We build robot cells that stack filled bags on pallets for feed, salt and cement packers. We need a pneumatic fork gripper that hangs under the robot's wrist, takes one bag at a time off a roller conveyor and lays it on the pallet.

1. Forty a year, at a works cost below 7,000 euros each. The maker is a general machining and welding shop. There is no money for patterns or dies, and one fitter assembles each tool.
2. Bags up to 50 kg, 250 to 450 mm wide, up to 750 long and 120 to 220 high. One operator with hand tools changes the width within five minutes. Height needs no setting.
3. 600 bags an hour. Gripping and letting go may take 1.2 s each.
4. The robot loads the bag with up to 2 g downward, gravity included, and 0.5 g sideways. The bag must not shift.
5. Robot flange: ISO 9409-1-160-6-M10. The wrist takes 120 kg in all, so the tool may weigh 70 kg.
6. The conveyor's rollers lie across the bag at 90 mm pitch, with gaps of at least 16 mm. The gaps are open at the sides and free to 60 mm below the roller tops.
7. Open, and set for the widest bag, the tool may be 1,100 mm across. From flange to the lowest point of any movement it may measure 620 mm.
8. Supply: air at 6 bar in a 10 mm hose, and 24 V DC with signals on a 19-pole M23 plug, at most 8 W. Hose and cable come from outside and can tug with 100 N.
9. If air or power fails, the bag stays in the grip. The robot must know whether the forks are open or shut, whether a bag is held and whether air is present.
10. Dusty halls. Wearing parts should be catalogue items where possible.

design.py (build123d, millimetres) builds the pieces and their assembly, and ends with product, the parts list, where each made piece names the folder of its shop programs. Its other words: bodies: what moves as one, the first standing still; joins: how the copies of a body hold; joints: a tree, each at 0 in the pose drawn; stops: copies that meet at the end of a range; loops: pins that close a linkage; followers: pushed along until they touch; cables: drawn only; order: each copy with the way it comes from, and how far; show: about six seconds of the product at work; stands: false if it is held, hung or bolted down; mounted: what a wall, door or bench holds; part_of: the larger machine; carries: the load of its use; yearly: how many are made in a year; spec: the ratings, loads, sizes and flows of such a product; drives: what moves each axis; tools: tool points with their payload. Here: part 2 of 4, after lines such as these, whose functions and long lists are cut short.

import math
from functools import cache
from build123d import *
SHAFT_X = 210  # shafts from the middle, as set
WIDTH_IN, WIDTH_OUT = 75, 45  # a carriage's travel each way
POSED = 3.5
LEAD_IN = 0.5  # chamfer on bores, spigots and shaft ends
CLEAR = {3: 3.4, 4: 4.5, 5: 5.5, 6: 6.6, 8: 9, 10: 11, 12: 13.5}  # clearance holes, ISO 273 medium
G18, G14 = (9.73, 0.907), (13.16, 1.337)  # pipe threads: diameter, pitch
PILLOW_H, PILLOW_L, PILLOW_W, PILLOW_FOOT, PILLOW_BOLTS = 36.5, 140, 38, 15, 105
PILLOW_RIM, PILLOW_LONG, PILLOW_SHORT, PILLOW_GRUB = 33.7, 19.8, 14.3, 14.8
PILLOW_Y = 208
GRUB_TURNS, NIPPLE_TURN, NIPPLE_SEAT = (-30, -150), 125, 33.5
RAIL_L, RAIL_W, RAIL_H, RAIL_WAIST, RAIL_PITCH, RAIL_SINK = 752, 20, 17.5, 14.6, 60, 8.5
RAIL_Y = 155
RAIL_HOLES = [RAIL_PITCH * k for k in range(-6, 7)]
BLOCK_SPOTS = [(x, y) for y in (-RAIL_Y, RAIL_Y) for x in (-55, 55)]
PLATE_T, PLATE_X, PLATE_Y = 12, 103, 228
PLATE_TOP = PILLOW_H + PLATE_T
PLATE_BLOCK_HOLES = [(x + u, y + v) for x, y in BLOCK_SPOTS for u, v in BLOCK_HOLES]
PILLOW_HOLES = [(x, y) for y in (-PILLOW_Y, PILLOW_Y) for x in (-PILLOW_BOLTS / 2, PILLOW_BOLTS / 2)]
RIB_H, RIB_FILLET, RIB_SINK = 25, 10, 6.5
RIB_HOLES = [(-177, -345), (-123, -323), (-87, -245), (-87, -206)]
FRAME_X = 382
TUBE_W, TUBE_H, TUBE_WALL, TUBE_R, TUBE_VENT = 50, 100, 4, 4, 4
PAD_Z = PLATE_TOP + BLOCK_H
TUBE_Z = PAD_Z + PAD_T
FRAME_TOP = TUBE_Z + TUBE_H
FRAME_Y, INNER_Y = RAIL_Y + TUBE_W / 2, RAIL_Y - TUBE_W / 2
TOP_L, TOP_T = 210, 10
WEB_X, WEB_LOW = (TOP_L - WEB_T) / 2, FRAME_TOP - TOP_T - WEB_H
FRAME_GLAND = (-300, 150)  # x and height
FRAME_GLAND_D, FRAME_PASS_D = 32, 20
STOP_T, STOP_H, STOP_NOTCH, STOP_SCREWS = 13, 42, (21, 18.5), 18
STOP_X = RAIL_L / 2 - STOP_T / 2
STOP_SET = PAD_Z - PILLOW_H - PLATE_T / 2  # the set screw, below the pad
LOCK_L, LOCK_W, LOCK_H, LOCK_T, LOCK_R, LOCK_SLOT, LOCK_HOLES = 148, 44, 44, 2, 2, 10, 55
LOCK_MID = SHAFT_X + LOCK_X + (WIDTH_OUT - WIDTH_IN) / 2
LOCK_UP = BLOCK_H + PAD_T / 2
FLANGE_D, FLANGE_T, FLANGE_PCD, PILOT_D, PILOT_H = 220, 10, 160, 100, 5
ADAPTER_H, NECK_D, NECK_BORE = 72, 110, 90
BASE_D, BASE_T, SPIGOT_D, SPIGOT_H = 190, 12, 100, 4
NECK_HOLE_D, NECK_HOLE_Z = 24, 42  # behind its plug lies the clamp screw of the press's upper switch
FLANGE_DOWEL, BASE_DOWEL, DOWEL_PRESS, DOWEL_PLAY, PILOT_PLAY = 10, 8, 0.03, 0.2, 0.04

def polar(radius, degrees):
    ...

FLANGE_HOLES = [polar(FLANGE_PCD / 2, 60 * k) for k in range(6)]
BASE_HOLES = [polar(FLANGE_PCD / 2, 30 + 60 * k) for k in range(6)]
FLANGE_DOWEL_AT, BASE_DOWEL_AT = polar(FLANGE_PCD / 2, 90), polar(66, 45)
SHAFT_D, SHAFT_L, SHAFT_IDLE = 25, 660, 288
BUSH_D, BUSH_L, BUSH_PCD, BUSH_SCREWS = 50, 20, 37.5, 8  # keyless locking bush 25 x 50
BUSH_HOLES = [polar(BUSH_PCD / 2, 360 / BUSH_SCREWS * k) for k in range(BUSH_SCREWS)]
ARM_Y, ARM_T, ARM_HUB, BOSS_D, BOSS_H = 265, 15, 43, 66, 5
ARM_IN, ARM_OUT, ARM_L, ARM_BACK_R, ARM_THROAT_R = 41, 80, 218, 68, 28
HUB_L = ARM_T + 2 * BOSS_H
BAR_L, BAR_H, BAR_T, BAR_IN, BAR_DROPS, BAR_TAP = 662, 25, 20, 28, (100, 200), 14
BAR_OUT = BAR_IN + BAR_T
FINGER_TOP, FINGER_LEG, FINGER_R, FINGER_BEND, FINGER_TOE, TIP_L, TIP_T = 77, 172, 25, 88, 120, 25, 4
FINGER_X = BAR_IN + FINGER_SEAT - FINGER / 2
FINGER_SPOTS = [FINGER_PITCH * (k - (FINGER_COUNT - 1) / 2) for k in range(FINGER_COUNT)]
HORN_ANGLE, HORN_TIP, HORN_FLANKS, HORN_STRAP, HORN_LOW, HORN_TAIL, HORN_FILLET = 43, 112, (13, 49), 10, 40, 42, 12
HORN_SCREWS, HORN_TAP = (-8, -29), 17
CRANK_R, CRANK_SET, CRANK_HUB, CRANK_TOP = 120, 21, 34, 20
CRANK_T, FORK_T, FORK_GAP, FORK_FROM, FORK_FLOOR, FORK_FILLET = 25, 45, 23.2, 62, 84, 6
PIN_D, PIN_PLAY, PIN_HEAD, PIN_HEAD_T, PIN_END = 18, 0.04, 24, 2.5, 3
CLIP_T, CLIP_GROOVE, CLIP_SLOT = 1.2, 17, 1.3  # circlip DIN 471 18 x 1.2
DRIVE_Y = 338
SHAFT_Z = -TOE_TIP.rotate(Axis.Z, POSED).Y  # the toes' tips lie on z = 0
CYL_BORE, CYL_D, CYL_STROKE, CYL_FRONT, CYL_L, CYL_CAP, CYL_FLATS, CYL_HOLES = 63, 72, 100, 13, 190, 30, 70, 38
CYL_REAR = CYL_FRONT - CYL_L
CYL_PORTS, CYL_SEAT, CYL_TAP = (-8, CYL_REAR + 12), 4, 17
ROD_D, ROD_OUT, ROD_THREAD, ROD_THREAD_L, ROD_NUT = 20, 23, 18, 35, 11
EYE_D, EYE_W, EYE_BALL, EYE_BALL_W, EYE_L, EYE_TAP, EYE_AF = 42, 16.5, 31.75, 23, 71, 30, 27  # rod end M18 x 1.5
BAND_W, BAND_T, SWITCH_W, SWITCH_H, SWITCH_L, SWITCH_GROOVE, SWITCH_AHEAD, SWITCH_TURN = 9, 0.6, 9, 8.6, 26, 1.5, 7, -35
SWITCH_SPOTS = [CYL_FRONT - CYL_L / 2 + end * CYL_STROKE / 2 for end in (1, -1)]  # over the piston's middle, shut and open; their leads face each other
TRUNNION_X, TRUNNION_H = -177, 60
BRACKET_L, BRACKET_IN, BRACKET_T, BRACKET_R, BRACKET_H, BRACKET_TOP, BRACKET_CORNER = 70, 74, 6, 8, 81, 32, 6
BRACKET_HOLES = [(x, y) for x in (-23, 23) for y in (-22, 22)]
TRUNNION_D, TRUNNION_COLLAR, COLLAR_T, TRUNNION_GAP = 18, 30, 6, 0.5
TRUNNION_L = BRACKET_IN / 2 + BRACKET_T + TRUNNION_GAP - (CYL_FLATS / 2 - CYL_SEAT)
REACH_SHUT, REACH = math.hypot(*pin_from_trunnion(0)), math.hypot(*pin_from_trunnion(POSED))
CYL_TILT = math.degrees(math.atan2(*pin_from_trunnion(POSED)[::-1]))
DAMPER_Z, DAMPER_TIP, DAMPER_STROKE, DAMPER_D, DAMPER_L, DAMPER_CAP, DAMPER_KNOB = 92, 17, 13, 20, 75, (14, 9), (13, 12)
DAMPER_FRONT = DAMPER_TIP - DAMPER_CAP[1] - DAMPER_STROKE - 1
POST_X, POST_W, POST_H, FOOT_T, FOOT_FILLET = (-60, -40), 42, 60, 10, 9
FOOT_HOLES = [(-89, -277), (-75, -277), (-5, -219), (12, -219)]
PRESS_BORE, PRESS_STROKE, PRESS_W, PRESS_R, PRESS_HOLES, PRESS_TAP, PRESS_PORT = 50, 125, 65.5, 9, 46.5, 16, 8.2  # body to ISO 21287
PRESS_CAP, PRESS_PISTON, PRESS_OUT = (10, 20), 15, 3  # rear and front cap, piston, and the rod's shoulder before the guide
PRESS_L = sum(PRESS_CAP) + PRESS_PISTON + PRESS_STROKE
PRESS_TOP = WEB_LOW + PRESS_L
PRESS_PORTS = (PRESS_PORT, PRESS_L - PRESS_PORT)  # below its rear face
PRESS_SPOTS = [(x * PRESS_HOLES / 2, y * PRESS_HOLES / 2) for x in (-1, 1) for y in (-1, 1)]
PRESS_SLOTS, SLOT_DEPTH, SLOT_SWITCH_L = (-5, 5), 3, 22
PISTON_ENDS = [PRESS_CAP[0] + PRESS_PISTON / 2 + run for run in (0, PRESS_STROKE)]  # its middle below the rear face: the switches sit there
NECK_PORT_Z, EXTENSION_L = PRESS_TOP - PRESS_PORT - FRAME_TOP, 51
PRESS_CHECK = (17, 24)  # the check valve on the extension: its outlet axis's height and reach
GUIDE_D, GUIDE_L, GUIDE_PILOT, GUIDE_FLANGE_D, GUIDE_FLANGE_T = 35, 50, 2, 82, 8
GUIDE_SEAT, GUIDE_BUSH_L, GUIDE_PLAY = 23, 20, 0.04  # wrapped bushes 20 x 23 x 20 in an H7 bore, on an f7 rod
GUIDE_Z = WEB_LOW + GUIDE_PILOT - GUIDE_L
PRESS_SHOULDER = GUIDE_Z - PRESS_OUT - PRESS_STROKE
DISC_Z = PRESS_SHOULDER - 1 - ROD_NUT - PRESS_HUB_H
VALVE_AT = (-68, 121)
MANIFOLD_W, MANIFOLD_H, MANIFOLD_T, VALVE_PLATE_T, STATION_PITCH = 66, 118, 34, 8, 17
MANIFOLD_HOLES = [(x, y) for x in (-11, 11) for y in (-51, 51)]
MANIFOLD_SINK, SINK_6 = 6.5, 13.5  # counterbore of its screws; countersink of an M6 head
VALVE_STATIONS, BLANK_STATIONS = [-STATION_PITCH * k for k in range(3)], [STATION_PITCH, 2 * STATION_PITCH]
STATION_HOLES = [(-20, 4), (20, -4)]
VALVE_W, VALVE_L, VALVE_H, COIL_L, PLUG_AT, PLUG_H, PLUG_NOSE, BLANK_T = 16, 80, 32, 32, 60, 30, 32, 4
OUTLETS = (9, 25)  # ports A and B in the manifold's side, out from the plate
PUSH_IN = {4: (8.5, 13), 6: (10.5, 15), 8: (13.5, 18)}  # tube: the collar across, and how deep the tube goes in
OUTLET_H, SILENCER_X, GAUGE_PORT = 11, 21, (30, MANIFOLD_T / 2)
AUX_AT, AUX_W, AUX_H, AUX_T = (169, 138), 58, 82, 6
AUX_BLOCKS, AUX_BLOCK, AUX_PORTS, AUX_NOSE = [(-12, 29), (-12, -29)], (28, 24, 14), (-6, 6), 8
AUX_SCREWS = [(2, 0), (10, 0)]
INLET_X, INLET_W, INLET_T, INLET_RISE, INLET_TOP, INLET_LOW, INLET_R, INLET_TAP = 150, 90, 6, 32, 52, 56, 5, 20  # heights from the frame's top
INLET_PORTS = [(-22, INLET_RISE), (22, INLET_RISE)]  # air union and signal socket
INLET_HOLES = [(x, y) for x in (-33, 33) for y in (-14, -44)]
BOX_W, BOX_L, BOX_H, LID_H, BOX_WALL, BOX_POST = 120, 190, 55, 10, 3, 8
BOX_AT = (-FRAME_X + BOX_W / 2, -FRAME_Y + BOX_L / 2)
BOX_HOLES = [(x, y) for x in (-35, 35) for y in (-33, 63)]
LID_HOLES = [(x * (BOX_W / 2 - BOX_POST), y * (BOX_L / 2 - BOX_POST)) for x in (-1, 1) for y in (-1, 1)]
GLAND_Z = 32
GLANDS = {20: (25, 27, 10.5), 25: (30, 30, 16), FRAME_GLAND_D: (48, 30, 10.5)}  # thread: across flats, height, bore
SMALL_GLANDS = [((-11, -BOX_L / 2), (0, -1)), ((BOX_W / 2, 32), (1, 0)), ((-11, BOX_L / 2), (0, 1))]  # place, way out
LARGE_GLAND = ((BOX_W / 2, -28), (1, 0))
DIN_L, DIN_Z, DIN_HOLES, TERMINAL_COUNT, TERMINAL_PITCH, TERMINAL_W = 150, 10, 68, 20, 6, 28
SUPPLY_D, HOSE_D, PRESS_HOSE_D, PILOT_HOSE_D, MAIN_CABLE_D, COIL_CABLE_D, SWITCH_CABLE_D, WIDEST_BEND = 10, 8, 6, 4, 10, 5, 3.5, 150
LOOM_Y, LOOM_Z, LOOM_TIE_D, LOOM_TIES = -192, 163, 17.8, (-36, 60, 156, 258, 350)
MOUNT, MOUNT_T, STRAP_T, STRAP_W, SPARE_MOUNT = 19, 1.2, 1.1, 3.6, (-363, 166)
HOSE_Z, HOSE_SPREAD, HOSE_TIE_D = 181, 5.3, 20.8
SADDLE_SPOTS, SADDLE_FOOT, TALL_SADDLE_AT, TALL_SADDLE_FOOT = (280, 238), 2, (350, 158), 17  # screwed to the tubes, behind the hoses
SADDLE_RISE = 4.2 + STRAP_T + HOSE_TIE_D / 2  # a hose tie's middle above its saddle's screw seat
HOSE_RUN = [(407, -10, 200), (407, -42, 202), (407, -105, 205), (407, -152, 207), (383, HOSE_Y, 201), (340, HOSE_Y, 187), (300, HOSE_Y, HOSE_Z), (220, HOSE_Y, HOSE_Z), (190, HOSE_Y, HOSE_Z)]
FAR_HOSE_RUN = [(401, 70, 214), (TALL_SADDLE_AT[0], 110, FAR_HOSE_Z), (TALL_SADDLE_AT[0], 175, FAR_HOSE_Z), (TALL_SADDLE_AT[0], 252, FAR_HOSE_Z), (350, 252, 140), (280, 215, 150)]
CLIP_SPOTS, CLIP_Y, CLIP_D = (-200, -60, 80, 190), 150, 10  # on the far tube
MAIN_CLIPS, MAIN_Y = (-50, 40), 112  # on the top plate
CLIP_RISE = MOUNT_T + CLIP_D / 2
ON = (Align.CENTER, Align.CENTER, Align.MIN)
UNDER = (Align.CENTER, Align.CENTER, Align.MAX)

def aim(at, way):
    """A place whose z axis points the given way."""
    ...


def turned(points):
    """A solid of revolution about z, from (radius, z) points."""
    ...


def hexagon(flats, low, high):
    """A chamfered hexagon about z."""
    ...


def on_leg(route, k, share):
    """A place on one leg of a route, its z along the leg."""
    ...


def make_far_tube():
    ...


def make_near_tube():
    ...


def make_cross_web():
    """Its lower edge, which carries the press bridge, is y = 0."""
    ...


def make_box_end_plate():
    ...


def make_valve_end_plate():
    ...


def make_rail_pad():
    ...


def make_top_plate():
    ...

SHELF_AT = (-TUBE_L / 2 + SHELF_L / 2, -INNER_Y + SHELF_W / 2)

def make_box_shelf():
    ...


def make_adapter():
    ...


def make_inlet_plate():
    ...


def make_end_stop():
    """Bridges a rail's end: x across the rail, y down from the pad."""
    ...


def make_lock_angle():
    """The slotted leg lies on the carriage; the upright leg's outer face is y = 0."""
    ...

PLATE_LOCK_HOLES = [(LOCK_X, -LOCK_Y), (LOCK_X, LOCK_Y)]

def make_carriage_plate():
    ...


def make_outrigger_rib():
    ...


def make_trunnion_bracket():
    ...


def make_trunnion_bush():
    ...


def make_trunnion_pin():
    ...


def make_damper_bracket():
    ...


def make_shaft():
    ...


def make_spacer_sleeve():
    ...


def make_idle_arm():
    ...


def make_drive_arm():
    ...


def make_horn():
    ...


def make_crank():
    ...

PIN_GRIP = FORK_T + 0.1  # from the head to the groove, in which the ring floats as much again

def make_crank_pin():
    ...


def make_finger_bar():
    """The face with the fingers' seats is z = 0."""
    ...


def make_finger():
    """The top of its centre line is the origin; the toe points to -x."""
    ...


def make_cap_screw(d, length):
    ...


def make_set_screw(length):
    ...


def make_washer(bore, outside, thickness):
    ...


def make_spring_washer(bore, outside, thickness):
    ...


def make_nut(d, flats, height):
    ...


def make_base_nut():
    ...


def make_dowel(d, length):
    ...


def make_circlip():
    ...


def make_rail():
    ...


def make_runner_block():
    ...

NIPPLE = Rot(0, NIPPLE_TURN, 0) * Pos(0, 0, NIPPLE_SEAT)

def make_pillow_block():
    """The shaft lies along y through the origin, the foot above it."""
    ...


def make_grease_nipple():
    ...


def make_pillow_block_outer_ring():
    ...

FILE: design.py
def make_pillow_block_inner_ring():
    """Its long end, with the grub screws, points to +z."""
    with BuildPart() as ring:
        with Locations((0, 0, -PILLOW_SHORT)):
            Cylinder(PILLOW_RIM / 2, PILLOW_SHORT + PILLOW_LONG, align=ON)
        chamfer(ring.edges().filter_by(GeomType.CIRCLE), 0.6)
        Hole(SHAFT_D / 2)
        with Locations(*[aim((0, 0, PILLOW_GRUB), (*polar(1, turn), 0)) for turn in GRUB_TURNS]):
            Cylinder(6 / 2, PILLOW_RIM, align=ON, mode=Mode.SUBTRACT)
    return ring.part


def make_locking_bush():
    """Slit inner and outer rings with the tapered thrust rings between them; the front face is z = 0."""
    r, out = SHAFT_D / 2, BUSH_D / 2
    with BuildPart() as bush:
        add(turned([(r, -BUSH_L), (out - LEAD_IN, -BUSH_L), (out, LEAD_IN - BUSH_L), (out, -1), (out - 1.2, -1), (out - 1.2, 0), (r + 1.2, 0), (r + 1.2, -1), (r, -1)]))
        with Locations(Rot(0, 0, 180 / BUSH_SCREWS)):
            Box(BUSH_D, 1, 3 * BUSH_L, align=(Align.MIN, Align.CENTER, Align.CENTER), mode=Mode.SUBTRACT)
        with Locations(*BUSH_HOLES):
            Hole(6 / 2)
    return bush.part


def make_locking_bush_screws():
    with BuildPart() as screws:
        with Locations(*BUSH_HOLES):
            add(make_cap_screw(6, BUSH_L - 2))
    return screws.part


def make_rake_cylinder():
    """The trunnions' axis is y through the origin; the rod comes out toward +x, the ports face up."""
    with BuildPart() as body:
        with Locations(aim((CYL_REAR, 0, 0), (1, 0, 0))):
            Cylinder(CYL_D / 2, CYL_L, align=ON)
        chamfer(body.edges().filter_by(GeomType.CIRCLE), 1)
        with Locations(aim((CYL_REAR + CYL_CAP, 0, 0), (1, 0, 0))):
            Cylinder(CYL_BORE / 2, CYL_L - 2 * CYL_CAP, align=ON, mode=Mode.SUBTRACT)
        with Locations(aim((CYL_FRONT, 0, 0), (1, 0, 0))):
            CounterBoreHole(ROD_D / 2 + 0.05, ROD_D / 2 + 2, 2, CYL_CAP)
        with Locations(Plane.YZ.offset(CYL_FRONT).location, Plane.ZY.offset(-CYL_REAR).location):
            with GridLocations(CYL_HOLES, CYL_HOLES, 2, 2):
                Hole(8.5 / 2, 8)
        for side in (-1, 1):
            with Locations((0, side * (CYL_FLATS / 2 + 2), 0)):
                Box(32, 4, CYL_D, mode=Mode.SUBTRACT)
            with Locations(*[aim((x, side * CYL_FLATS / 2, 0), (0, side, 0)) for x in (0, CYL_REAR + 15)]):
                CounterBoreHole(12 / 2, TRUNNION_D / 2, CYL_SEAT, CYL_SEAT + CYL_TAP)
        for x, inward in zip(CYL_PORTS, (-1, 1)):
            with Locations((x, 0, CYL_D / 2 - 1)):
                Cylinder(10, 2, align=ON, mode=Mode.SUBTRACT)
                Hole(G14[0] / 2, 12)
            with Locations(aim((x, 0, 26), (inward, 0, 0))):
                Cylinder(3, CYL_CAP, align=ON, mode=Mode.SUBTRACT)  # passage to the bore
    return body.part


def make_rake_rod():
    """The shoulder is the origin, the thread points to +z."""
    piston, r = ROD_OUT + CYL_CAP + CYL_STROKE, CYL_BORE / 2 - 0.05
    back = piston + CYL_L - 2 * CYL_CAP - CYL_STROKE
    with BuildPart() as rod:
        add(turned([(0, -back), (r, -back), (r, 4 - back), (r - 3, 4 - back), (r - 3, 9 - back), (r, 9 - back), (r, -piston), (ROD_D / 2, -piston), (ROD_D / 2, 0),
                    (ROD_THREAD / 2, 0), (ROD_THREAD / 2, ROD_THREAD_L - 1), (ROD_THREAD / 2 - 1, ROD_THREAD_L), (0, ROD_THREAD_L)]))
        with Locations((0, -ROD_D / 2, -4), (0, ROD_D / 2, -4)):
            Box(ROD_D, 2, 12, align=UNDER, mode=Mode.SUBTRACT)  # spanner flats
    return rod.part


def make_rod_end():
    """The ball's centre is the origin, its bore runs along y, the shank points to -z."""
    with BuildPart() as eye:
        Cylinder(EYE_D / 2, EYE_W, rotation=(90, 0, 0))
        fillet(eye.edges().filter_by(GeomType.CIRCLE), 3)
        add(turned([(0, -EYE_L), (EYE_AF / 2 - 0.5, -EYE_L), (EYE_AF / 2 - 0.5, -40), (EYE_W / 2 - 0.5, -28), (EYE_W / 2 - 0.5, -17), (0, -17)]))
        add(hexagon(EYE_AF, -EYE_L, 10 - EYE_L))
        with Locations(aim((0, 0, -EYE_L), (0, 0, -1))):
            Hole(ROD_THREAD / 2, EYE_TAP)
        Sphere(EYE_BALL / 2 + 0.03, rotation=(90, 0, 0), mode=Mode.SUBTRACT)
    return eye.part


def make_rod_end_ball():
    with BuildPart() as ball:
        Sphere(EYE_BALL / 2)
        Cylinder(EYE_BALL, EYE_BALL_W, mode=Mode.INTERSECT)
        Hole(PIN_D / 2)
    return ball.part


def make_switch_band():
    """A steel band round the barrel and over the switch, along z, drawn shut by a screw through its lugs at +y."""
    r = CYL_D / 2
    with BuildPart() as band:
        with BuildSketch():
            Circle(r + BAND_T)
            Rectangle(SWITCH_W + 2 * BAND_T, r + SWITCH_H - SWITCH_GROOVE + BAND_T, rotation=SWITCH_TURN, align=(Align.CENTER, Align.MIN))
            Rectangle(SWITCH_W, r + SWITCH_H - SWITCH_GROOVE, rotation=SWITCH_TURN, align=(Align.CENTER, Align.MIN), mode=Mode.SUBTRACT)
            with Locations((0, r)):
                Rectangle(10, 9, align=(Align.CENTER, Align.MIN))
            Circle(r, mode=Mode.SUBTRACT)
            with Locations((0, r)):
                Rectangle(3, 20, mode=Mode.SUBTRACT)
        extrude(amount=BAND_W / 2, both=True)
        with Locations((0, r + 5)):
            Cylinder(1.5, 16, rotation=(0, 90, 0))
        with Locations((6.2, r + 5)):
            Cylinder(3, 2.4, rotation=(0, 90, 0))
    return band.part


def make_band_switch():
    """Lies along z on the barrel, under its band; the cable leaves toward -z."""
    with BuildPart() as switch:
        Box(SWITCH_W, CYL_D / 2 + SWITCH_H, SWITCH_L, align=(Align.CENTER, Align.MIN, Align.CENTER))
        Cylinder(CYL_D / 2, SWITCH_L, mode=Mode.SUBTRACT)
        chamfer(switch.edges().filter_by(Axis.Z).group_by(Axis.Y)[-1], 1)
        with Locations((0, CYL_D / 2 + SWITCH_H, -SWITCH_AHEAD)):
            Box(SWITCH_W, 2 * SWITCH_GROOVE, BAND_W, mode=Mode.SUBTRACT)  # the band's seat
    return switch.part


@cache
def make_cable_tie(d):
    with BuildPart() as tie:
        with BuildSketch():
            Circle(d / 2 + STRAP_T)
            with Locations((0, d / 2)):
                Rectangle(6, 5, align=(Align.CENTER, Align.MIN))
            Circle(d / 2, mode=Mode.SUBTRACT)
        extrude(amount=STRAP_W / 2, both=True)
    return tie.part


def make_barrel_tie(wide, high):
    """Drawn tight round the barrel, along z, and over what lies on it in line with the switches; its head is at +x."""
    r = CYL_D / 2
    top = r + high
    x, y = polar(r, math.degrees(math.atan2(top, wide / 2) - math.acos(r / math.hypot(top, wide / 2))))  # where the strap leaves the barrel
    with BuildSketch() as inside:
        Circle(r)
        Polygon((x, y), (wide / 2, top), (-wide / 2, top), (-x, y), align=None, rotation=SWITCH_TURN)
    with BuildPart() as tie:
        with BuildSketch():
            add(inside.sketch)
            offset(amount=STRAP_T)
            with Locations((r, 0)):
                Rectangle(5, 6, align=(Align.MIN, Align.CENTER))
            add(inside.sketch, mode=Mode.SUBTRACT)
        extrude(amount=STRAP_W / 2, both=True)
    return tie.part


TIE_RISE = MOUNT_T + STRAP_T + LOOM_TIE_D / 2  # a loom tie's middle above its mount's foot


def make_tie_mount():
    """An adhesive base; the tie passes under its bridge along y."""
    with BuildPart() as mount:
        with BuildSketch():
            RectangleRounded(MOUNT, MOUNT, 2)
        extrude(amount=MOUNT_T)
        Box(9, 7, 4.4, align=ON)
        with BuildSketch(Plane.YZ):
            with Locations((0, TIE_RISE)):
                Circle(LOOM_TIE_D / 2 + STRAP_T + 0.05)
                Circle(LOOM_TIE_D / 2, mode=Mode.SUBTRACT)
        extrude(amount=STRAP_W / 2 + 0.3, both=True, mode=Mode.SUBTRACT)
    return mount.part


def make_tie_saddle(foot):
    """Its screw's head bears on the foot; the tie passes over the head and under two bridges, along y."""
    axis, strap = foot + SADDLE_RISE, HOSE_TIE_D / 2
    with BuildPart() as saddle:
        Box(10, 16, axis - strap + 2, align=ON)
        with Locations((0, 0, axis - strap)):
            Box(10, 8, 2, align=ON, mode=Mode.SUBTRACT)
            CounterBoreHole(CLEAR[4] / 2, 7.6 / 2, SADDLE_RISE - strap)
        with BuildSketch(Plane.YZ):
            with Locations((0, axis)):
                Circle(strap + STRAP_T + 0.05)
                Circle(strap, mode=Mode.SUBTRACT)
        extrude(amount=STRAP_W / 2 + 0.3, both=True, mode=Mode.SUBTRACT)
    return saddle.part


def make_neck_plug():
    """A shallow cup whose slit skirt snaps behind the neck's wall; its rim lies on z = 0."""
    r, bead, grip, deep, floor = NECK_HOLE_D / 2, 0.4, 10.2, 14, 3
    with BuildPart() as plug:
        add(turned([(0, -floor), (r - 1.2, -floor), (r - 1.2, -deep), (r - 0.6, -deep), (r + bead, -grip - 0.6), (r, -grip), (r, 0), (r + 1, 0), (r + 1, 1), (r - 1.2, 1), (r - 1.2, 1 - floor), (0, 1 - floor)]))
        with Locations((0, 0, -floor - 0.5)):
            with PolarLocations(r, 6):
                Box(4, 2, deep, align=UNDER, mode=Mode.SUBTRACT)
    return plug.part


def make_cable_clip():
    """An adhesive base with a springy hook; the cables run along x."""
    with BuildPart() as clip:
        with BuildSketch(Plane.YZ):
            with Locations((0, CLIP_RISE)):
                Circle(CLIP_D / 2 + STRAP_T)
                Circle(CLIP_D / 2, mode=Mode.SUBTRACT)
                Rectangle(CLIP_D, 2.5, align=(Align.MIN, Align.CENTER), mode=Mode.SUBTRACT)
        extrude(amount=5, both=True)
        with BuildSketch():
            RectangleRounded(MOUNT, MOUNT, 2)
        extrude(amount=MOUNT_T + 0.1)
    return clip.part


def make_frame_grommet():
    """Lines the hole in the tube's inner wall, which lies above z = 0."""
    r, bore, flange, lip, t = FRAME_PASS_D / 2, 15 / 2, 25 / 2, 1, 2
    return turned([(bore, -t), (flange, -t), (flange, 0), (r, 0), (r, TUBE_WALL), (r + lip, TUBE_WALL), (r - lip, TUBE_WALL + 2 * t), (bore, TUBE_WALL + 2 * t)])


def elbow(thread, flats, body, height, reach, tube):
    """A push-in elbow: seat on z = 0, thread below it, the tube goes in from +x."""
    with BuildPart() as fitting:
        add(turned([(0, -7), (thread / 2 - 0.7, -7), (thread / 2, -6.3), (thread / 2, 0), (body / 2 - 2, 0), (body / 2 - 2, height), (0, height)]))
        add(hexagon(flats, 0, 6))
        with Locations(aim((reach, 0, height), (1, 0, 0))):
            r, back = body / 2, 1 - reach - body / 2
            add(turned([(0, back), (r, back), (r, -6), (r - 2, -6), (r - 2, -3), (r, -3), (r, 0), (0, 0)]))  # it ends in the release collar
            Hole(tube / 2, reach + 2)
        with Locations((0, 0, height)):
            Cylinder(tube / 2 - 1.5, height + 7, align=UNDER, mode=Mode.SUBTRACT)
    return fitting.part


FRONT_VALVE, REAR_VALVE = (15, 18), (25, 36)  # the speed controllers' outlet axis: height and reach
CHECK_PILOT = (11, 20)  # the same for the check valve's pilot port
TEE_L, TEE_BRANCH = 26, (9, 17)  # the branch: where along the tee, and its reach
SUPPLY_ELBOW, PRESS_OUTLET = (15, 26), (13, 20)
SUPPLY_TURN = 30  # the supply elbow is swivelled, so that its hose passes the carriage at the widest setting


def make_front_speed_controller():
    height, reach = FRONT_VALVE
    with BuildPart() as valve:
        add(turned([(0, -7), (G14[0] / 2 - 0.7, -7), (G14[0] / 2, -6.3), (G14[0] / 2, 0), (8, 0), (8, 5), (9.5, 5), (9.5, 24), (6, 24),
                    (6, 27), (2.5, 27), (2.5, 30), (5.5, 30), (5.5, 35), (0, 35)]))  # with the needle and its lock nut
        add(hexagon(17, 0, 6))
        with Locations(aim((reach, 0, height), (1, 0, 0))):
            Cylinder(7.5, reach, align=UNDER)
            CounterBoreHole(3, G18[0] / 2, 8, reach + 2)
        with Locations((0, 0, height)):
            Cylinder(2.5, height + 7, align=UNDER, mode=Mode.SUBTRACT)
    return valve.part


def run_tee(tube):
    """Seat on z = 0, thread below it; the hose goes in from +z, the pilot hose from +x."""
    (collar, deep), (along, reach) = PUSH_IN[tube], TEE_BRANCH
    r = collar / 2
    with BuildPart() as tee:
        add(turned([(0, -6), (G18[0] / 2, -6), (G18[0] / 2, 0), (r, 0), (r, TEE_L - 4), (r - 1.5, TEE_L - 4), (r - 1.5, TEE_L - 2), (r, TEE_L - 2), (r, TEE_L), (0, TEE_L)]))
        add(hexagon(14, 0, 4.5))
        with Locations(aim((reach, 0, along), (1, 0, 0))):
            Cylinder(PUSH_IN[PILOT_HOSE_D][0] / 2, reach, align=UNDER)
            Hole(PILOT_HOSE_D / 2, reach)
        with Locations((0, 0, TEE_L)):
            CounterBoreHole(tube / 2 - 1, tube / 2, deep, TEE_L + 6)
    return tee.part


def make_pilot_tee():
    return run_tee(HOSE_D)


def make_press_tee():
    return run_tee(PRESS_HOSE_D)


def make_rear_speed_controller():
    height, reach = REAR_VALVE
    with BuildPart() as valve:
        add(elbow(G14[0], 15, 17, height, reach, HOSE_D))
        with Locations(aim((8, 0, height), (-1, 0, 0))):
            add(turned([(6, 0), (10.5, 0), (10.5, 36), (7, 36), (7, 41), (3, 41), (3, 44), (5, 44), (5, 48), (0, 48), (0, 14), (6, 14)]))  # the needle lies in line with the tube
        with Locations(aim((CHECK_PILOT[1], 0, CHECK_PILOT[0]), (1, 0, 0))):
            Cylinder(PUSH_IN[PILOT_HOSE_D][0] / 2, CHECK_PILOT[1], align=UNDER)
            Hole(PILOT_HOSE_D / 2, PUSH_IN[PILOT_HOSE_D][1])
        with Locations(aim((-14, 9, height), (0, 1, 0))):
            Cylinder(3.5, 5, align=ON)  # bleed button
        with Locations((0, 0, height)):
            Cylinder(3.5, height + 7, align=UNDER, mode=Mode.SUBTRACT)
    return valve.part


def make_supply_elbow():
    return elbow(G14[0], 14, 16, *SUPPLY_ELBOW, SUPPLY_D)


def make_port_extension():
    with BuildPart() as extension:
        add(hexagon(13, 0, EXTENSION_L))
        Cylinder(G18[0] / 2, 7, align=UNDER)
        with Locations((0, 0, EXTENSION_L)):
            CounterBoreHole(2.5, G18[0] / 2, 9)
    return extension.part


def make_press_speed_controller():
    height, reach = PRESS_OUTLET
    with BuildPart() as valve:
        add(turned([(0, -7), (G18[0] / 2 - 0.7, -7), (G18[0] / 2, -6.3), (G18[0] / 2, 0), (5.5, 0), (5.5, 5), (7, 5), (7, 20),
                    (2, 20), (2, 22), (4, 22), (4, 26), (0, 26)]))  # with the needle and its lock nut
        add(hexagon(12, 0, 6))
        with Locations(aim((reach, 0, height), (1, 0, 0))):
            Cylinder(6.5, reach, align=UNDER)
            CounterBoreHole(2, G18[0] / 2, 8, reach + 2)
        with Locations((0, 0, height)):
            Cylinder(1.5, height + 7, align=UNDER, mode=Mode.SUBTRACT)
    return valve.part


def make_press_check_valve():
    """The hose goes in from +x, the pilot hose from +y."""
    height, reach = PRESS_CHECK
    with BuildPart() as valve:
        add(elbow(G18[0], 13, 15, height, reach, PRESS_HOSE_D))
        with Locations(aim((-5, 0, height), (-1, 0, 0))):
            add(turned([(0, 0), (7, 0), (7, 14), (2, 14), (2, 16), (4, 16), (4, 22), (0, 22)]))  # the needle lies in line with the tube
        with Locations(aim((0, CHECK_PILOT[1], height), (0, 1, 0))):
            Cylinder(PUSH_IN[PILOT_HOSE_D][0] / 2, CHECK_PILOT[1] - 4, align=UNDER)
            Hole(PILOT_HOSE_D / 2, PUSH_IN[PILOT_HOSE_D][1])
        with Locations((-12, 0, height + 6)):
            Cylinder(3, 4, align=ON)  # bleed button
    return valve.part


def make_silencer():
    return turned([(0, 30), (0, 36), (7, 36), (8.5, 34), (8.5, 8), (7.5, 7), (7.5, 0), (G14[0] / 2, 0), (G14[0] / 2, -7), (4, -7), (4, 30)])


def make_damper():
    """Its threaded body ends on z = 0; the plunger comes out toward +z."""
    (knob, long), r = DAMPER_KNOB, DAMPER_D / 2
    return turned([(3.05, 0), (r - 0.8, 0), (r, -0.8), (r, -DAMPER_L), (knob / 2, -DAMPER_L), (knob / 2, 1 - DAMPER_L - long), (knob / 2 - 1, -DAMPER_L - long), (0, -DAMPER_L - long),
                   (0, -44), (6, -44), (6, -20), (3.05, -20)])


def make_damper_plunger():
    (cap, long), out = DAMPER_CAP, DAMPER_STROKE + 1
    low = DAMPER_STROKE - 44
    return turned([(0, low), (5.95, low), (5.95, -20), (3, -20), (3, out), (cap / 2, out), (cap / 2, out + long - 1.5), (cap / 2 - 1.5, out + long), (0, out + long)])


def make_press_cylinder():
    """Its rear face is z = 0, the rod comes out below, the ports face +y."""
    wall = PRESS_W / 2
    with BuildPart() as body:
        with BuildSketch():
            RectangleRounded(PRESS_W, PRESS_W, PRESS_R)
            with Locations(*[(x, SLOT_DEPTH - wall) for x in PRESS_SLOTS]):
                Circle(4.2 / 2, mode=Mode.SUBTRACT)  # slots for the switches
                Rectangle(3, 2 * SLOT_DEPTH, align=(Align.CENTER, Align.MAX), mode=Mode.SUBTRACT)
        extrude(amount=-PRESS_L)
        with Locations((0, 0, -PRESS_CAP[0])):
            Cylinder(PRESS_BORE / 2, PRESS_L - sum(PRESS_CAP), align=UNDER, mode=Mode.SUBTRACT)
        with Locations(aim((0, 0, -PRESS_L), (0, 0, -1))):
            CounterBoreHole(ROD_D / 2 + 0.08, GUIDE_D / 2, GUIDE_PILOT + 0.5, PRESS_CAP[1])
        with Locations(*[aim((x, y, -PRESS_L), (0, 0, -1)) for x, y in PRESS_SPOTS]):
            Hole(8 / 2, PRESS_TAP)
        for drop, end in zip(PRESS_PORTS, (PRESS_CAP[0], PRESS_L - PRESS_CAP[1])):
            with Locations(aim((0, wall, -drop), (0, 1, 0))):
                CounterBoreHole(1.5, G18[0] / 2, 7.5, 15)
            with Locations((0, wall - 13, -(drop + end) / 2)):
                Cylinder(2, abs(drop - end) + 2, mode=Mode.SUBTRACT)  # passage to the bore's end
    return body.part


def make_press_rod():
    """The shoulder is the origin, the thread points down."""
    piston, r, rod = WEB_LOW + PRESS_CAP[1] - PRESS_SHOULDER, ROD_THREAD / 2, (ROD_D - GUIDE_PLAY) / 2
    with BuildPart() as part:
        add(turned([(0, -ROD_THREAD_L), (r - 1, -ROD_THREAD_L), (r, 1 - ROD_THREAD_L), (r, 0), (rod - LEAD_IN, 0), (rod, LEAD_IN), (rod, piston),
                    (PRESS_BORE / 2 - 0.1, piston), (PRESS_BORE / 2 - 0.1, piston + PRESS_PISTON), (0, piston + PRESS_PISTON)]))
    return part.part


def make_guide_bush():
    bore, out = ROD_D / 2, GUIDE_SEAT / 2
    with BuildPart() as bush:
        add(turned([(bore, 0.3), (bore + 0.3, 0), (out - 0.4, 0), (out, 1), (out, GUIDE_BUSH_L - 1), (out - 0.4, GUIDE_BUSH_L), (bore + 0.3, GUIDE_BUSH_L), (bore, GUIDE_BUSH_L - 0.3)]))
        Box(GUIDE_SEAT, 0.3, 3 * GUIDE_BUSH_L, align=(Align.MIN, Align.CENTER, Align.CENTER), mode=Mode.SUBTRACT)  # the joint, away from the loaded sides
    return bush.part


def make_slot_switch():
    with BuildPart() as switch:
        with BuildSketch():
            Circle(4.2 / 2)
            Rectangle(2.8, 7.5, align=(Align.CENTER, Align.MAX))
        extrude(amount=SLOT_SWITCH_L / 2, both=True)
    return switch.part


STATION_TAPS = [(x, y + station) for station in VALVE_STATIONS + BLANK_STATIONS for x, y in STATION_HOLES]
MANIFOLD_PORTS = (-SILENCER_X, 0, SILENCER_X)


def push_in(tube, height):
    """What stands out of a push-in cartridge: its body and release collar."""
    r = PUSH_IN[tube][0] / 2
    return turned([(0, 0), (r, 0), (r, height - 3.5), (r - 1.2, height - 3.5), (r - 1.2, height - 1.5), (r, height - 1.5), (r, height), (0, height)])


def make_manifold():
    with BuildPart() as manifold:
        Box(MANIFOLD_W, MANIFOLD_H, MANIFOLD_T, align=ON)
        with Locations(*[(x, y, MANIFOLD_T) for x, y in MANIFOLD_HOLES]):
            CounterBoreHole(CLEAR[5] / 2, 9.5 / 2, MANIFOLD_SINK)
        with Locations(*[(x, y, MANIFOLD_T) for x, y in STATION_TAPS]):
            Hole(3 / 2, 7)
        with Locations(*[aim((x, -MANIFOLD_H / 2, MANIFOLD_T / 2), (0, -1, 0)) for x in MANIFOLD_PORTS]):
            CounterBoreHole(3, G14[0] / 2, 9, MANIFOLD_H - 12)  # exhaust, supply and exhaust galleries
        outlets = [(tube, (station, z)) for station, tube in zip(VALVE_STATIONS, (HOSE_D, HOSE_D, PRESS_HOSE_D)) for z in OUTLETS]
        for tube, place in outlets + [(PILOT_HOSE_D, GAUGE_PORT)]:  # the last is the pressure switch's tap
            with Locations(aim((MANIFOLD_W / 2, *place), (1, 0, 0))):
                add(push_in(tube, OUTLET_H))
            with Locations(aim((MANIFOLD_W / 2 + OUTLET_H, *place), (1, 0, 0))):
                Hole(tube / 2, PUSH_IN[tube][1])
    return manifold.part


def make_valve():
    with BuildPart() as valve:
        Box(VALVE_L, VALVE_W, VALVE_H, align=ON)
        chamfer(valve.edges().filter_by(Axis.X).group_by(Axis.Z)[-1], 0.8)
        with Locations(*[(x, y, VALVE_H) for x, y in STATION_HOLES]):
            CounterBoreHole(CLEAR[3] / 2, 6 / 2, 7)
        with Locations((-36, 0, VALVE_H), (36, 0, VALVE_H)):
            Cylinder(2.5, 1, align=ON)  # hand overrides
    return valve.part


def make_valve_coil():
    with BuildPart() as coil:
        with BuildSketch(Plane.XZ):
            Polygon((0, 0), (12, 0), (12, 3), (COIL_L, 3), (COIL_L, VALVE_H), (0, VALVE_H), align=None)
        extrude(amount=VALVE_W / 2 - 0.3, both=True)
    return coil.part


PLUG_CABLE_Z = 20


def make_valve_plug():
    """Stands on its coil; the cable leaves toward +x."""
    with BuildPart() as plug:
        Box(20, VALVE_W - 0.4, PLUG_H, align=ON)
        fillet(plug.edges().filter_by(Axis.Z), 1.5)
        with Locations(aim((10, 0, PLUG_CABLE_Z), (1, 0, 0))):
            add(turned([(2.6, 0), (7.5, 0), (7.5, 12), (5.5, PLUG_NOSE - 10), (2.6, PLUG_NOSE - 10)]))
        with Locations((0, 0, PLUG_H)):
            Cylinder(2.8, 1.8, align=ON)  # its screw
            Box(0.8, 6, 4, align=ON, mode=Mode.SUBTRACT)
    return plug.part


def make_blanking_plate():
    with BuildPart() as plate:
        Box(54, VALVE_W, BLANK_T, align=ON)
        with Locations(*STATION_HOLES):
            Hole(CLEAR[3] / 2)
    return plate.part


def small_block(tube):
    """The case of the regulator and of the pressure switch, with push-in ports toward -x."""
    with BuildPart() as block:
        Box(*AUX_BLOCK, align=ON)
        chamfer(block.edges().group_by(Axis.Z)[-1], 0.8)
        with Locations(*[aim((-AUX_BLOCK[0] / 2, y, AUX_BLOCK[2] / 2), (-1, 0, 0)) for y in AUX_PORTS]):
            add(push_in(tube, AUX_NOSE))
            with Locations((0, 0, AUX_NOSE)):
                Hole(tube / 2, PUSH_IN[tube][1])
        with Locations(*[(x, y, AUX_BLOCK[2]) for x, y in AUX_SCREWS]):
            CounterBoreHole(CLEAR[3] / 2, 6 / 2, 3.5)
    return block.part


def make_press_regulator():
    with BuildPart() as regulator:
        add(small_block(PRESS_HOSE_D))
        with Locations((-7, 0, AUX_BLOCK[2])):
            Cylinder(3.5, 2, align=ON)  # setting screw
    return regulator.part


def make_pressure_switch():
    return small_block(PILOT_HOSE_D)


def box_shell(height, floor_low):
    with BuildPart() as shell:
        with BuildSketch():
            RectangleRounded(BOX_W, BOX_L, 4)
        extrude(amount=height)
        with BuildSketch(Plane.XY.offset(BOX_WALL if floor_low else 0)):
            Rectangle(BOX_W - 2 * BOX_WALL, BOX_L - 2 * BOX_WALL)
            with Locations(*LID_HOLES):
                Rectangle(11, 11, mode=Mode.SUBTRACT)
        extrude(amount=height - BOX_WALL, mode=Mode.SUBTRACT)
    return shell.part


def make_junction_box():
    with BuildPart() as box:
        add(box_shell(BOX_H, True))
        with Locations((0, -DIN_HOLES), (0, DIN_HOLES)):
            Cylinder(5, DIN_Z, align=ON)
        with Locations((0, -DIN_HOLES, DIN_Z), (0, DIN_HOLES, DIN_Z)):
            Hole(4 / 2, 8)
        with Locations(*[(x, y, BOX_H) for x, y in LID_HOLES]):
            Hole(4 / 2, 13)
        with Locations(*BOX_HOLES):
            Hole(CLEAR[4] / 2)
        for d, glands in ((20, SMALL_GLANDS), (25, [LARGE_GLAND])):
            with Locations(*[aim((*at, GLAND_Z), (*way, 0)) for at, way in glands]):
                Hole(d / 2 + 0.1, BOX_WALL + 1)
    return box.part


def make_junction_box_lid():
    with BuildPart() as lid:
        add(box_shell(LID_H, False))
        chamfer(lid.faces().sort_by(Axis.Z)[-1].outer_wire().edges() + lid.faces().sort_by(Axis.Z)[0].outer_wire().edges(), 0.8)
        with Locations(*[(x, y, LID_H) for x, y in LID_HOLES]):
            CounterBoreHole(CLEAR[4] / 2, 7.6 / 2, 4)
    return lid.part

def make_terminal_strip():
    entry = GLAND_Z - DIN_Z
    with BuildPart() as row:
        with Locations((0, 0, 5.5)):
            Box(TERMINAL_W, TERMINAL_COUNT * TERMINAL_PITCH, entry + 2, align=ON)
        chamfer(row.edges().filter_by(Axis.Y).group_by(Axis.Z)[-1], 3)
        with Locations(*[(x, 0, entry + 7.5) for x in (-7, 7)]):
            with GridLocations(1, TERMINAL_PITCH, 1, TERMINAL_COUNT):
                Hole(2, 3)  # the clamp screws
        with Locations(*[(x, 0, entry) for x in (-TERMINAL_W / 2, TERMINAL_W / 2)]):
            with GridLocations(1, TERMINAL_PITCH, 1, TERMINAL_COUNT):
                Box(8, 5.2, 5.2, mode=Mode.SUBTRACT)  # wire entries
        with BuildSketch(Plane.XZ):  # the rail
            side = [(5.2, 0), (5.2, 4.5), (7.5, 4.5), (7.5, 5.5), (4.2, 5.5), (4.2, 1)]
            Polygon(*side, *[(-x, z) for x, z in side[::-1]], align=None)
        extrude(amount=DIN_L / 2, both=True)
        with Locations((0, -DIN_HOLES), (0, DIN_HOLES)):
            Hole(CLEAR[4] / 2)
    return row.part


@cache
def make_gland(d):
    flats, height, bore = GLANDS[d]
    r = 0.47 * flats
    with BuildPart() as gland:
        add(turned([(0, -9), (d / 2 - 0.7, -9), (d / 2, -8.3), (d / 2, 0), (r, 0), (r, 0.75 * height), (0.85 * r, 0.92 * height), (bore / 2 + 2, height), (0, height)]))
        add(hexagon(flats, 0, 0.24 * height))
        add(hexagon(flats, 0.3 * height, 0.66 * height))
        Hole(bore / 2)
    return gland.part


INLET_BACK, UNION_HEAD, DUMP_L = 26, 10, 62  # union and socket reach so far behind their seats


def make_air_union():
    """The dump valve screws in from +z, the tool's hose goes in from -z."""
    with BuildPart() as union:
        add(turned([(0, -INLET_BACK), (8.5, -INLET_BACK), (8.5, -12), (INLET_TAP / 2, -11), (INLET_TAP / 2, 0), (0, 0)]))
        add(hexagon(24, 0, UNION_HEAD))
        with Locations((0, 0, UNION_HEAD)):
            CounterBoreHole(8 / 2, G14[0] / 2, 10)
        with Locations(aim((0, 0, -INLET_BACK), (0, 0, -1))):
            Hole(SUPPLY_D / 2, 20)
    return union.part


def make_dump_valve():
    """Open as drawn, with the robot's hose going in from +z; sliding the sleeve outward shuts the supply and vents the tool."""
    with BuildPart() as valve:
        add(turned([(0, -8), (G14[0] / 2, -8), (G14[0] / 2, 0), (8, 0), (8, 7), (15, 7), (15, 11), (13, 13), (13, 25), (15, 27), (15, 31), (8, 31),
                    (8, DUMP_L - 4), (6.5, DUMP_L - 4), (6.5, DUMP_L - 2), (8, DUMP_L - 2), (8, DUMP_L), (0, DUMP_L)]))
        add(hexagon(19, 0, 6))
        add(hexagon(19, 41, 47))
        with Locations((0, 0, DUMP_L)):
            CounterBoreHole(8 / 2, SUPPLY_D / 2, 20)
    return valve.part


def make_signal_socket():
    """The robot's plug goes on from +z, the main cable leaves toward -z."""
    with BuildPart() as socket:
        add(turned([(0, -INLET_BACK), (7, -INLET_BACK), (9, 4 - INLET_BACK), (9, -12), (INLET_TAP / 2, -11), (INLET_TAP / 2, 0), (11.5, 0), (11.5, 22), (9, 22), (9, 10), (0, 10)]))
        add(hexagon(25, 0, 7))
        with Locations(aim((0, 0, -INLET_BACK), (0, 0, -1))):
            Hole(MAIN_CABLE_D / 2, 12)
        with Locations((9, 0, 16)):
            Box(2, 2, 12)  # key
    return socket.part


# ---------------------------------------------------------------- places
def at(places, part, lift=0):
    """Copies of a part at these places, lifted along each one's z."""
    return [place * Pos(0, 0, lift) * part for place in places]


def each(places, spots, z=0):
    return [place * Pos(x, y, z) for place in places for x, y in spots]


UPRIGHT = Rot(90, 0, 0)  # stands an xy sketch up, its z toward the viewer
FLIP = Rot(180, 0, 0)
FRAME = Pos(0, 0, SHAFT_Z)
HALVES = [FRAME, FRAME * Rot(0, 0, 180)]  # the left half is the right one, turned about the flange's axis
CARRIAGES = [half * Pos(SHAFT_X, 0, 0) for half in HALVES]
RAKES = [carriage * Rot(0, -POSED, 0) * UPRIGHT for carriage in CARRIAGES]
BRACKETS = [carriage * Pos(TRUNNION_X, -DRIVE_Y, PLATE_TOP) for carriage in CARRIAGES]
CYLINDERS = [bracket * Pos(0, 0, TRUNNION_H) * Rot(0, -CYL_TILT, 0) for bracket in BRACKETS]
RODS = [cylinder * Pos(REACH, 0, 0) * Rot(0, 90, 0) for cylinder in CYLINDERS]
CRANKS = [rake * Pos(0, 0, DRIVE_Y) * Rot(0, 0, -CRANK_SET) for rake in RAKES]
PINS = [crank * Pos(0, CRANK_R, 0) for crank in CRANKS]
DAMPERS = [carriage * aim((DAMPER_FRONT, -ARM_Y, DAMPER_Z), (1, 0, 0)) for carriage in CARRIAGES]
PADS = [half * Pos(0, -RAIL_Y, PAD_Z) for half in HALVES]
STOPS = [pad * Plane((side * STOP_X, 0, 0), x_dir=(0, -side, 0), z_dir=(side, 0, 0)).location for pad in PADS for side in (-1, 1)]
LOCKS = [half * Pos(side * LOCK_MID, -INNER_Y, PLATE_TOP) for half in HALVES for side in (-1, 1)]
PILLOWS = [carriage * Pos(0, y, 0) * Rot(0, 0, 180 * (y < 0)) for carriage in CARRIAGES for y in (-PILLOW_Y, PILLOW_Y)]
ENDS = [rake * turn for rake in RAKES for turn in (Location(), Rot(0, 180, 0))]  # z toward the drive end, then the idle end
BUSHES = [rake * place for rake in RAKES for place in (Pos(0, 0, ARM_Y + HUB_L / 2), Rot(0, 180, 0) * Pos(0, 0, ARM_Y + HUB_L / 2), Pos(0, 0, DRIVE_Y + CRANK_T / 2))]
CHEEKS = [cylinder * aim((0, 0, 0), (0, side, 0)) for cylinder in CYLINDERS for side in (-1, 1)]
BARREL = Plane((0, 0, 0), x_dir=(0, 1, 0), z_dir=(1, 0, 0)).location  # z along a cylinder, y up
SWITCH_LINES = [cylinder * BARREL * Rot(0, 0, SWITCH_TURN) for cylinder in CYLINDERS]
SWITCHES = [line * Pos(0, 0, x) * Rot(0, turn, 0) for line in SWITCH_LINES for x, turn in zip(SWITCH_SPOTS, (0, 180))]
BANDS = [cylinder * BARREL * Pos(0, 0, x - end * SWITCH_AHEAD) for cylinder in CYLINDERS for x, end in zip(SWITCH_SPOTS, (1, -1))]
FRONT_VALVES = [cylinder * Pos(CYL_PORTS[0], 0, CYL_D / 2 - 1) * Rot(0, 0, turn) for cylinder, turn in zip(CYLINDERS, (40, 140))]
TEES = [valve * Plane((FRONT_VALVE[1], 0, FRONT_VALVE[0]), x_dir=(0, 1, 0), z_dir=(1, 0, 0)).location for valve in FRONT_VALVES]
REAR_VALVES = [cylinder * Pos(CYL_PORTS[1], 0, CYL_D / 2 - 1) * Rot(0, 0, turn) for cylinder, turn in zip(CYLINDERS, (65, 115))]
ADAPTER = FRAME * Pos(0, 0, FRAME_TOP)
WEBS = [half * Plane.YZ.offset(WEB_X).location * Pos(0, WEB_LOW) for half in HALVES]
INLET = FRAME * Plane((INLET_X, FRAME_Y, FRAME_TOP), x_dir=(-1, 0, 0), z_dir=(0, 1, 0)).location
UNION, SOCKET = each([INLET], INLET_PORTS, INLET_T)
DUMP = UNION * Pos(0, 0, UNION_HEAD)
BRIDGE, GUIDE, PRESS = (FRAME * Pos(0, 0, z) for z in (WEB_LOW, GUIDE_Z, PRESS_TOP))
EXTENSION, LOWER_PORT = (PRESS * Plane((0, PRESS_W / 2, -drop), x_dir=(1, 0, 0), z_dir=(0, 1, 0)).location for drop in PRESS_PORTS)
PRESS_UPPER, PRESS_LOWER = EXTENSION * Pos(0, 0, EXTENSION_L), LOWER_PORT * Rot(0, 0, -45)
PRESS_TEE = PRESS_LOWER * Plane((PRESS_OUTLET[1], 0, PRESS_OUTLET[0]), x_dir=(0, 0, 1), z_dir=(1, 0, 0)).location
SLOT_SWITCHES = [PRESS * Pos(x, SLOT_DEPTH - PRESS_W / 2, -drop) for x, drop in zip(PRESS_SLOTS, PISTON_ENDS)]
DISC = FRAME * Pos(0, 0, DISC_Z)
END_FACE = FRAME * Plane.YZ.offset(FRAME_X).location
VALVE_PLATE = END_FACE * Pos(*VALVE_AT)
MANIFOLD = VALVE_PLATE * Pos(0, 0, VALVE_PLATE_T)
VALVES, BLANKS = ([MANIFOLD * Pos(0, y, MANIFOLD_T) for y in stations] for stations in (VALVE_STATIONS, BLANK_STATIONS))
COILS = [valve * Rot(0, 0, turn) for valve in VALVES for turn in (180, 0)]
PLUGS = [coil * Pos(PLUG_AT, 0, VALVE_H) for coil in COILS]
INLETS = [MANIFOLD * Plane((x, -MANIFOLD_H / 2, MANIFOLD_T / 2), x_dir=(0, 0, -1), z_dir=(0, -1, 0)).location for x in MANIFOLD_PORTS]
SUPPLY = INLETS[1] * Rot(0, 0, SUPPLY_TURN)
AUX = END_FACE * Pos(*AUX_AT)
REGULATOR, PRESSURE_SWITCH = (AUX * Pos(x, y, AUX_T) for x, y in AUX_BLOCKS)
BOX = FRAME * Pos(*BOX_AT, FRAME_TOP)
BOX_GLANDS = [BOX * aim((*at, GLAND_Z), (*way, 0)) for at, way in SMALL_GLANDS + [LARGE_GLAND]]
TUBE_GLAND = FRAME * aim((FRAME_GLAND[0], -FRAME_Y, FRAME_GLAND[1]), (0, -1, 0))
MOUNTS = [FRAME * Plane.XZ.offset(FRAME_Y).location * Pos(x, z) for x, z in [(x, LOOM_Z) for x in LOOM_TIES] + [SPARE_MOUNT]]
SADDLES = [FRAME * Plane.XZ.offset(FRAME_Y).location * Pos(x, HOSE_Z) for x in SADDLE_SPOTS]
TALL_SADDLE = FRAME * Pos(*TALL_SADDLE_AT, FRAME_TOP) * Rot(0, 0, 90)
HOSE_TIES = [saddle * Pos(0, 0, foot + SADDLE_RISE) * Rot(0, 90, 0) for saddle, foot in zip(SADDLES + [TALL_SADDLE], 2 * [SADDLE_FOOT] + [TALL_SADDLE_FOOT])]  # these hold the bundles
HOSE_TIES += [FRAME * on_leg(HOSE_RUN, *tie) for tie in ((0, 1), (1, 1), (3, 0.3), (4, 0.85))] + [FRAME * on_leg(FAR_HOSE_RUN, 2, 0.5)]
CLIPS = [FRAME * Pos(x, y, FRAME_TOP) for spots, y in ((CLIP_SPOTS, CLIP_Y), (MAIN_CLIPS, MAIN_Y)) for x in spots]
M10_WASHER, M5_WASHER = (10.5, 20, 2), (5.3, 10, 1)  # ISO 7089
M12_SPRING, M10_SPRING, M8_SPRING, M6_SPRING = (12.2, 18, 2.5), (10.2, 16, 2.5), (8.1, 12.7, 2), (6.1, 9.9, 1.6)  # DIN 7980
CLAMP_WASHER, SEAL_WASHER = (8.4, 23, 4), (4.3, 9, 1)
BLOCK_SEATS = [place * FLIP for place in each(CARRIAGES, PLATE_BLOCK_HOLES, PILLOW_H)]
ANGLE_SEATS = [lock * aim((x, LOCK_T, LOCK_UP), (0, 1, 0)) for lock in LOCKS for x in (-LOCK_HOLES, LOCK_HOLES)]
BASE_SEATS = [place * FLIP for place in each([ADAPTER], BASE_HOLES, -TOP_T)]
COLLARS = [cheek * Pos(0, 0, CYL_FLATS / 2 - CYL_SEAT + TRUNNION_L) for cheek in CHEEKS]
PILLOW_SEATS = [carriage * Pos(x, y, PILLOW_H - PILLOW_FOOT) * FLIP for carriage in CARRIAGES for x, y in PILLOW_HOLES]
ARM_SEATS = [rake * aim((ARM_OUT, -drop, z), (1, 0, 0)) for rake in RAKES for z in (ARM_Y, -ARM_Y) for drop in BAR_DROPS]
HORN_SEATS = [rake * aim((ARM_OUT + HORN_STRAP, y, ARM_Y), (1, 0, 0)) for rake in RAKES for y in HORN_SCREWS]
LOCK_SEATS = [carriage * Pos(x, y, PLATE_TOP + LOCK_T) for carriage in CARRIAGES for x, y in PLATE_LOCK_HOLES]
FLANGE_SEATS = [ADAPTER * Pos(x, y, ADAPTER_H - FLANGE_T) * FLIP for x, y in FLANGE_HOLES]


if __name__ == "__main__":
    screw = make_cap_screw
    assembly = Compound(children=[
        ADAPTER * make_adapter(),  # Adapter-1
        ADAPTER * Pos(*FLANGE_DOWEL_AT, ADAPTER_H - FLANGE_T) * make_dowel(FLANGE_DOWEL, 20),  # Flange dowel-1
        ADAPTER * Pos(*BASE_DOWEL_AT, -10) * make_dowel(BASE_DOWEL, 20),  # Base dowel-1
        *at(FLANGE_SEATS, make_washer(*M10_WASHER)),  # Flange washer
        *at(FLANGE_SEATS, screw(10, 25), M10_WASHER[2]),  # Flange screw
        *at(BASE_SEATS, make_washer(*M10_WASHER)),  # Base screw washer
        *at(BASE_SEATS, screw(10, 40), M10_WASHER[2]),  # Base screw
        *at(each([ADAPTER], BASE_HOLES, BASE_T), make_washer(*M10_WASHER)),  # Base washer
        *at(each([ADAPTER], BASE_HOLES, BASE_T), make_base_nut(), M10_WASHER[2]),  # Base nut
        ADAPTER * aim((0, -NECK_D / 2, NECK_HOLE_Z), (0, -1, 0)) * make_neck_plug(),  # Neck plug-1
        INLET * make_inlet_plate(),  # Inlet plate-1
        *at(each([INLET], INLET_HOLES, INLET_T), screw(5, 12)),  # Inlet screw
        UNION * make_air_union(),  # Air union-1
        DUMP * make_dump_valve(),  # Dump valve-1
        SOCKET * make_signal_socket(),  # Signal socket-1
        FRAME * Pos(0, -RAIL_Y, TUBE_Z + TUBE_H / 2) * make_near_tube(),  # Near tube-1
        FRAME * Pos(0, RAIL_Y, TUBE_Z + TUBE_H / 2) * make_far_tube(),  # Far tube-1
        END_FACE * Pos(0, TUBE_Z + TUBE_H / 2) * make_valve_end_plate(),  # Valve end plate-1
        Rot(0, 0, 180) * END_FACE * Pos(0, TUBE_Z + TUBE_H / 2) * make_box_end_plate(),  # Box end plate-1
        ADAPTER * make_top_plate(),  # Top plate-1
        *at(WEBS, make_cross_web()),  # Cross web
        FRAME * Pos(*SHELF_AT, FRAME_TOP) * make_box_shelf(),  # Box shelf-1
        *at(PADS, make_rail_pad()),  # Rail pad
        *at([pad * FLIP for pad in PADS], make_rail()),  # Rail
        *at([pad * FLIP * Pos(x, 0, RAIL_H - RAIL_SINK) for pad in PADS for x in RAIL_HOLES], screw(5, 20)),  # Rail screw
        *at(STOPS, make_end_stop()),  # End stop
        *at([stop * aim((x, STOP_H, 0), (0, 1, 0)) for stop in STOPS for x in (-STOP_SCREWS, STOP_SCREWS)], screw(5, 50)),  # End stop screw
        *at(each(STOPS, [(0, STOP_SET)]), make_set_screw(16), SHAFT_X + WIDTH_OUT + PLATE_X + 16 - STOP_X),  # Stop screw
        *at(LOCKS, make_lock_angle()),  # Lock angle
        *at(ANGLE_SEATS, make_washer(*M5_WASHER)),  # Angle washer
        *at(ANGLE_SEATS, screw(5, 12), M5_WASHER[2]),  # Angle screw
        *at([carriage * Pos(x, y, PAD_Z) * FLIP * Rot(0, 0, 180 * (x < 0)) for carriage in CARRIAGES for x, y in BLOCK_SPOTS], make_runner_block()),  # Runner block
        *at(CARRIAGES, make_carriage_plate(), PILLOW_H),  # Carriage plate
        *at(BLOCK_SEATS, make_washer(*M5_WASHER)),  # Block washer
        *at(BLOCK_SEATS, screw(5, 18), M5_WASHER[2]),  # Block screw
        *at(LOCK_SEATS, make_washer(*CLAMP_WASHER)),  # Lock washer
        *at(LOCK_SEATS, screw(8, 16), CLAMP_WASHER[2]),  # Lock screw
        *at(CARRIAGES, make_outrigger_rib(), PILLOW_H - RIB_H),  # Outrigger rib
        *at([place * FLIP for place in each(CARRIAGES, RIB_HOLES, PILLOW_H - RIB_H + RIB_SINK)], screw(6, 30)),  # Rib screw
        *at(PILLOWS, make_pillow_block()),  # Pillow block
        *at([pillow * NIPPLE for pillow in PILLOWS], make_grease_nipple()),  # Grease nipple
        *at([pillow * UPRIGHT for pillow in PILLOWS], make_pillow_block_outer_ring()),  # Pillow block outer ring
        *at(PILLOW_SEATS, make_washer(*M10_WASHER)),  # Pillow washer
        *at(PILLOW_SEATS, make_spring_washer(*M10_SPRING), M10_WASHER[2]),  # Pillow spring washer
        *at(PILLOW_SEATS, screw(10, 30), M10_WASHER[2] + M10_SPRING[2]),  # Pillow screw
        *at(BRACKETS, make_trunnion_bracket()),  # Trunnion bracket
        *at(each(BRACKETS, BRACKET_HOLES, BRACKET_T), make_spring_washer(*M8_SPRING)),  # Bracket washer
        *at(each(BRACKETS, BRACKET_HOLES, BRACKET_T), screw(8, 22), M8_SPRING[2]),  # Bracket screw
        *at([bracket * aim((0, side * BRACKET_IN / 2, TRUNNION_H), (0, -side, 0)) for bracket in BRACKETS for side in (-1, 1)], make_trunnion_bush()),  # Trunnion bush
        *at(CARRIAGES, make_damper_bracket(), PLATE_TOP),  # Damper bracket
        *at(each(CARRIAGES, FOOT_HOLES, PLATE_TOP + FOOT_T), screw(6, 20)),  # Damper screw
        *at(DAMPERS, make_damper()),  # Damper
        *at(DAMPERS, make_damper_plunger()),  # Damper plunger
        *at(DAMPERS, make_nut(DAMPER_D, 24, 6), POST_X[0] - 6 - DAMPER_FRONT),  # Damper nut
        *at(RAKES, make_shaft(), -SHAFT_IDLE),  # Shaft
        *at(ENDS, make_pillow_block_inner_ring(), PILLOW_Y),  # Pillow block inner ring
        *at([end * aim((0, 0, PILLOW_Y + PILLOW_GRUB), (*polar(1, turn), 0)) for end in ENDS for turn in GRUB_TURNS], make_set_screw(5), SHAFT_D / 2 + 5),  # Grub screw
        *at(ENDS, make_spacer_sleeve(), PILLOW_Y + PILLOW_LONG),  # Spacer sleeve
        *at(RAKES, make_drive_arm(), ARM_Y),  # Drive arm
        *at(RAKES, make_idle_arm(), -ARM_Y),  # Idle arm
        *at(CRANKS, make_crank()),  # Crank
        *at(BUSHES, make_locking_bush()),  # Locking bush
        *at(BUSHES, make_locking_bush_screws()),  # Locking bush screws
        *at(RAKES, make_horn(), ARM_Y),  # Horn
        *at(HORN_SEATS, make_spring_washer(*M6_SPRING)),  # Horn washer
        *at(HORN_SEATS, screw(6, 25), M6_SPRING[2]),  # Horn screw
        *at([rake * Pos(BAR_IN, -drop, 0) * Rot(0, -90, 0) for rake in RAKES for drop in BAR_DROPS], make_finger_bar()),  # Finger bar
        *at(ARM_SEATS, make_spring_washer(*M8_SPRING)),  # Bar washer
        *at(ARM_SEATS, screw(8, 45), M8_SPRING[2]),  # Bar screw
        *at([rake * Pos(FINGER_X, -FINGER_TOP, z) for rake in RAKES for z in FINGER_SPOTS], make_finger()),  # Finger
        *at([rake * aim((BAR_OUT, -drop, z), (1, 0, 0)) for rake in RAKES for z in FINGER_SPOTS for drop in BAR_DROPS], screw(5, 25)),  # Finger screw
        *at(PINS, make_crank_pin(), FORK_T / 2),  # Crank pin
        *at(PINS, make_circlip(), FORK_T / 2 - PIN_GRIP - CLIP_T),  # Circlip
        *at(PINS, make_rod_end_ball()),  # Rod end ball
        *at(CYLINDERS, make_rake_cylinder()),  # Rake cylinder
        *at(COLLARS, make_trunnion_pin()),  # Trunnion pin
        *at(COLLARS, make_spring_washer(*M12_SPRING), COLLAR_T),  # Trunnion washer
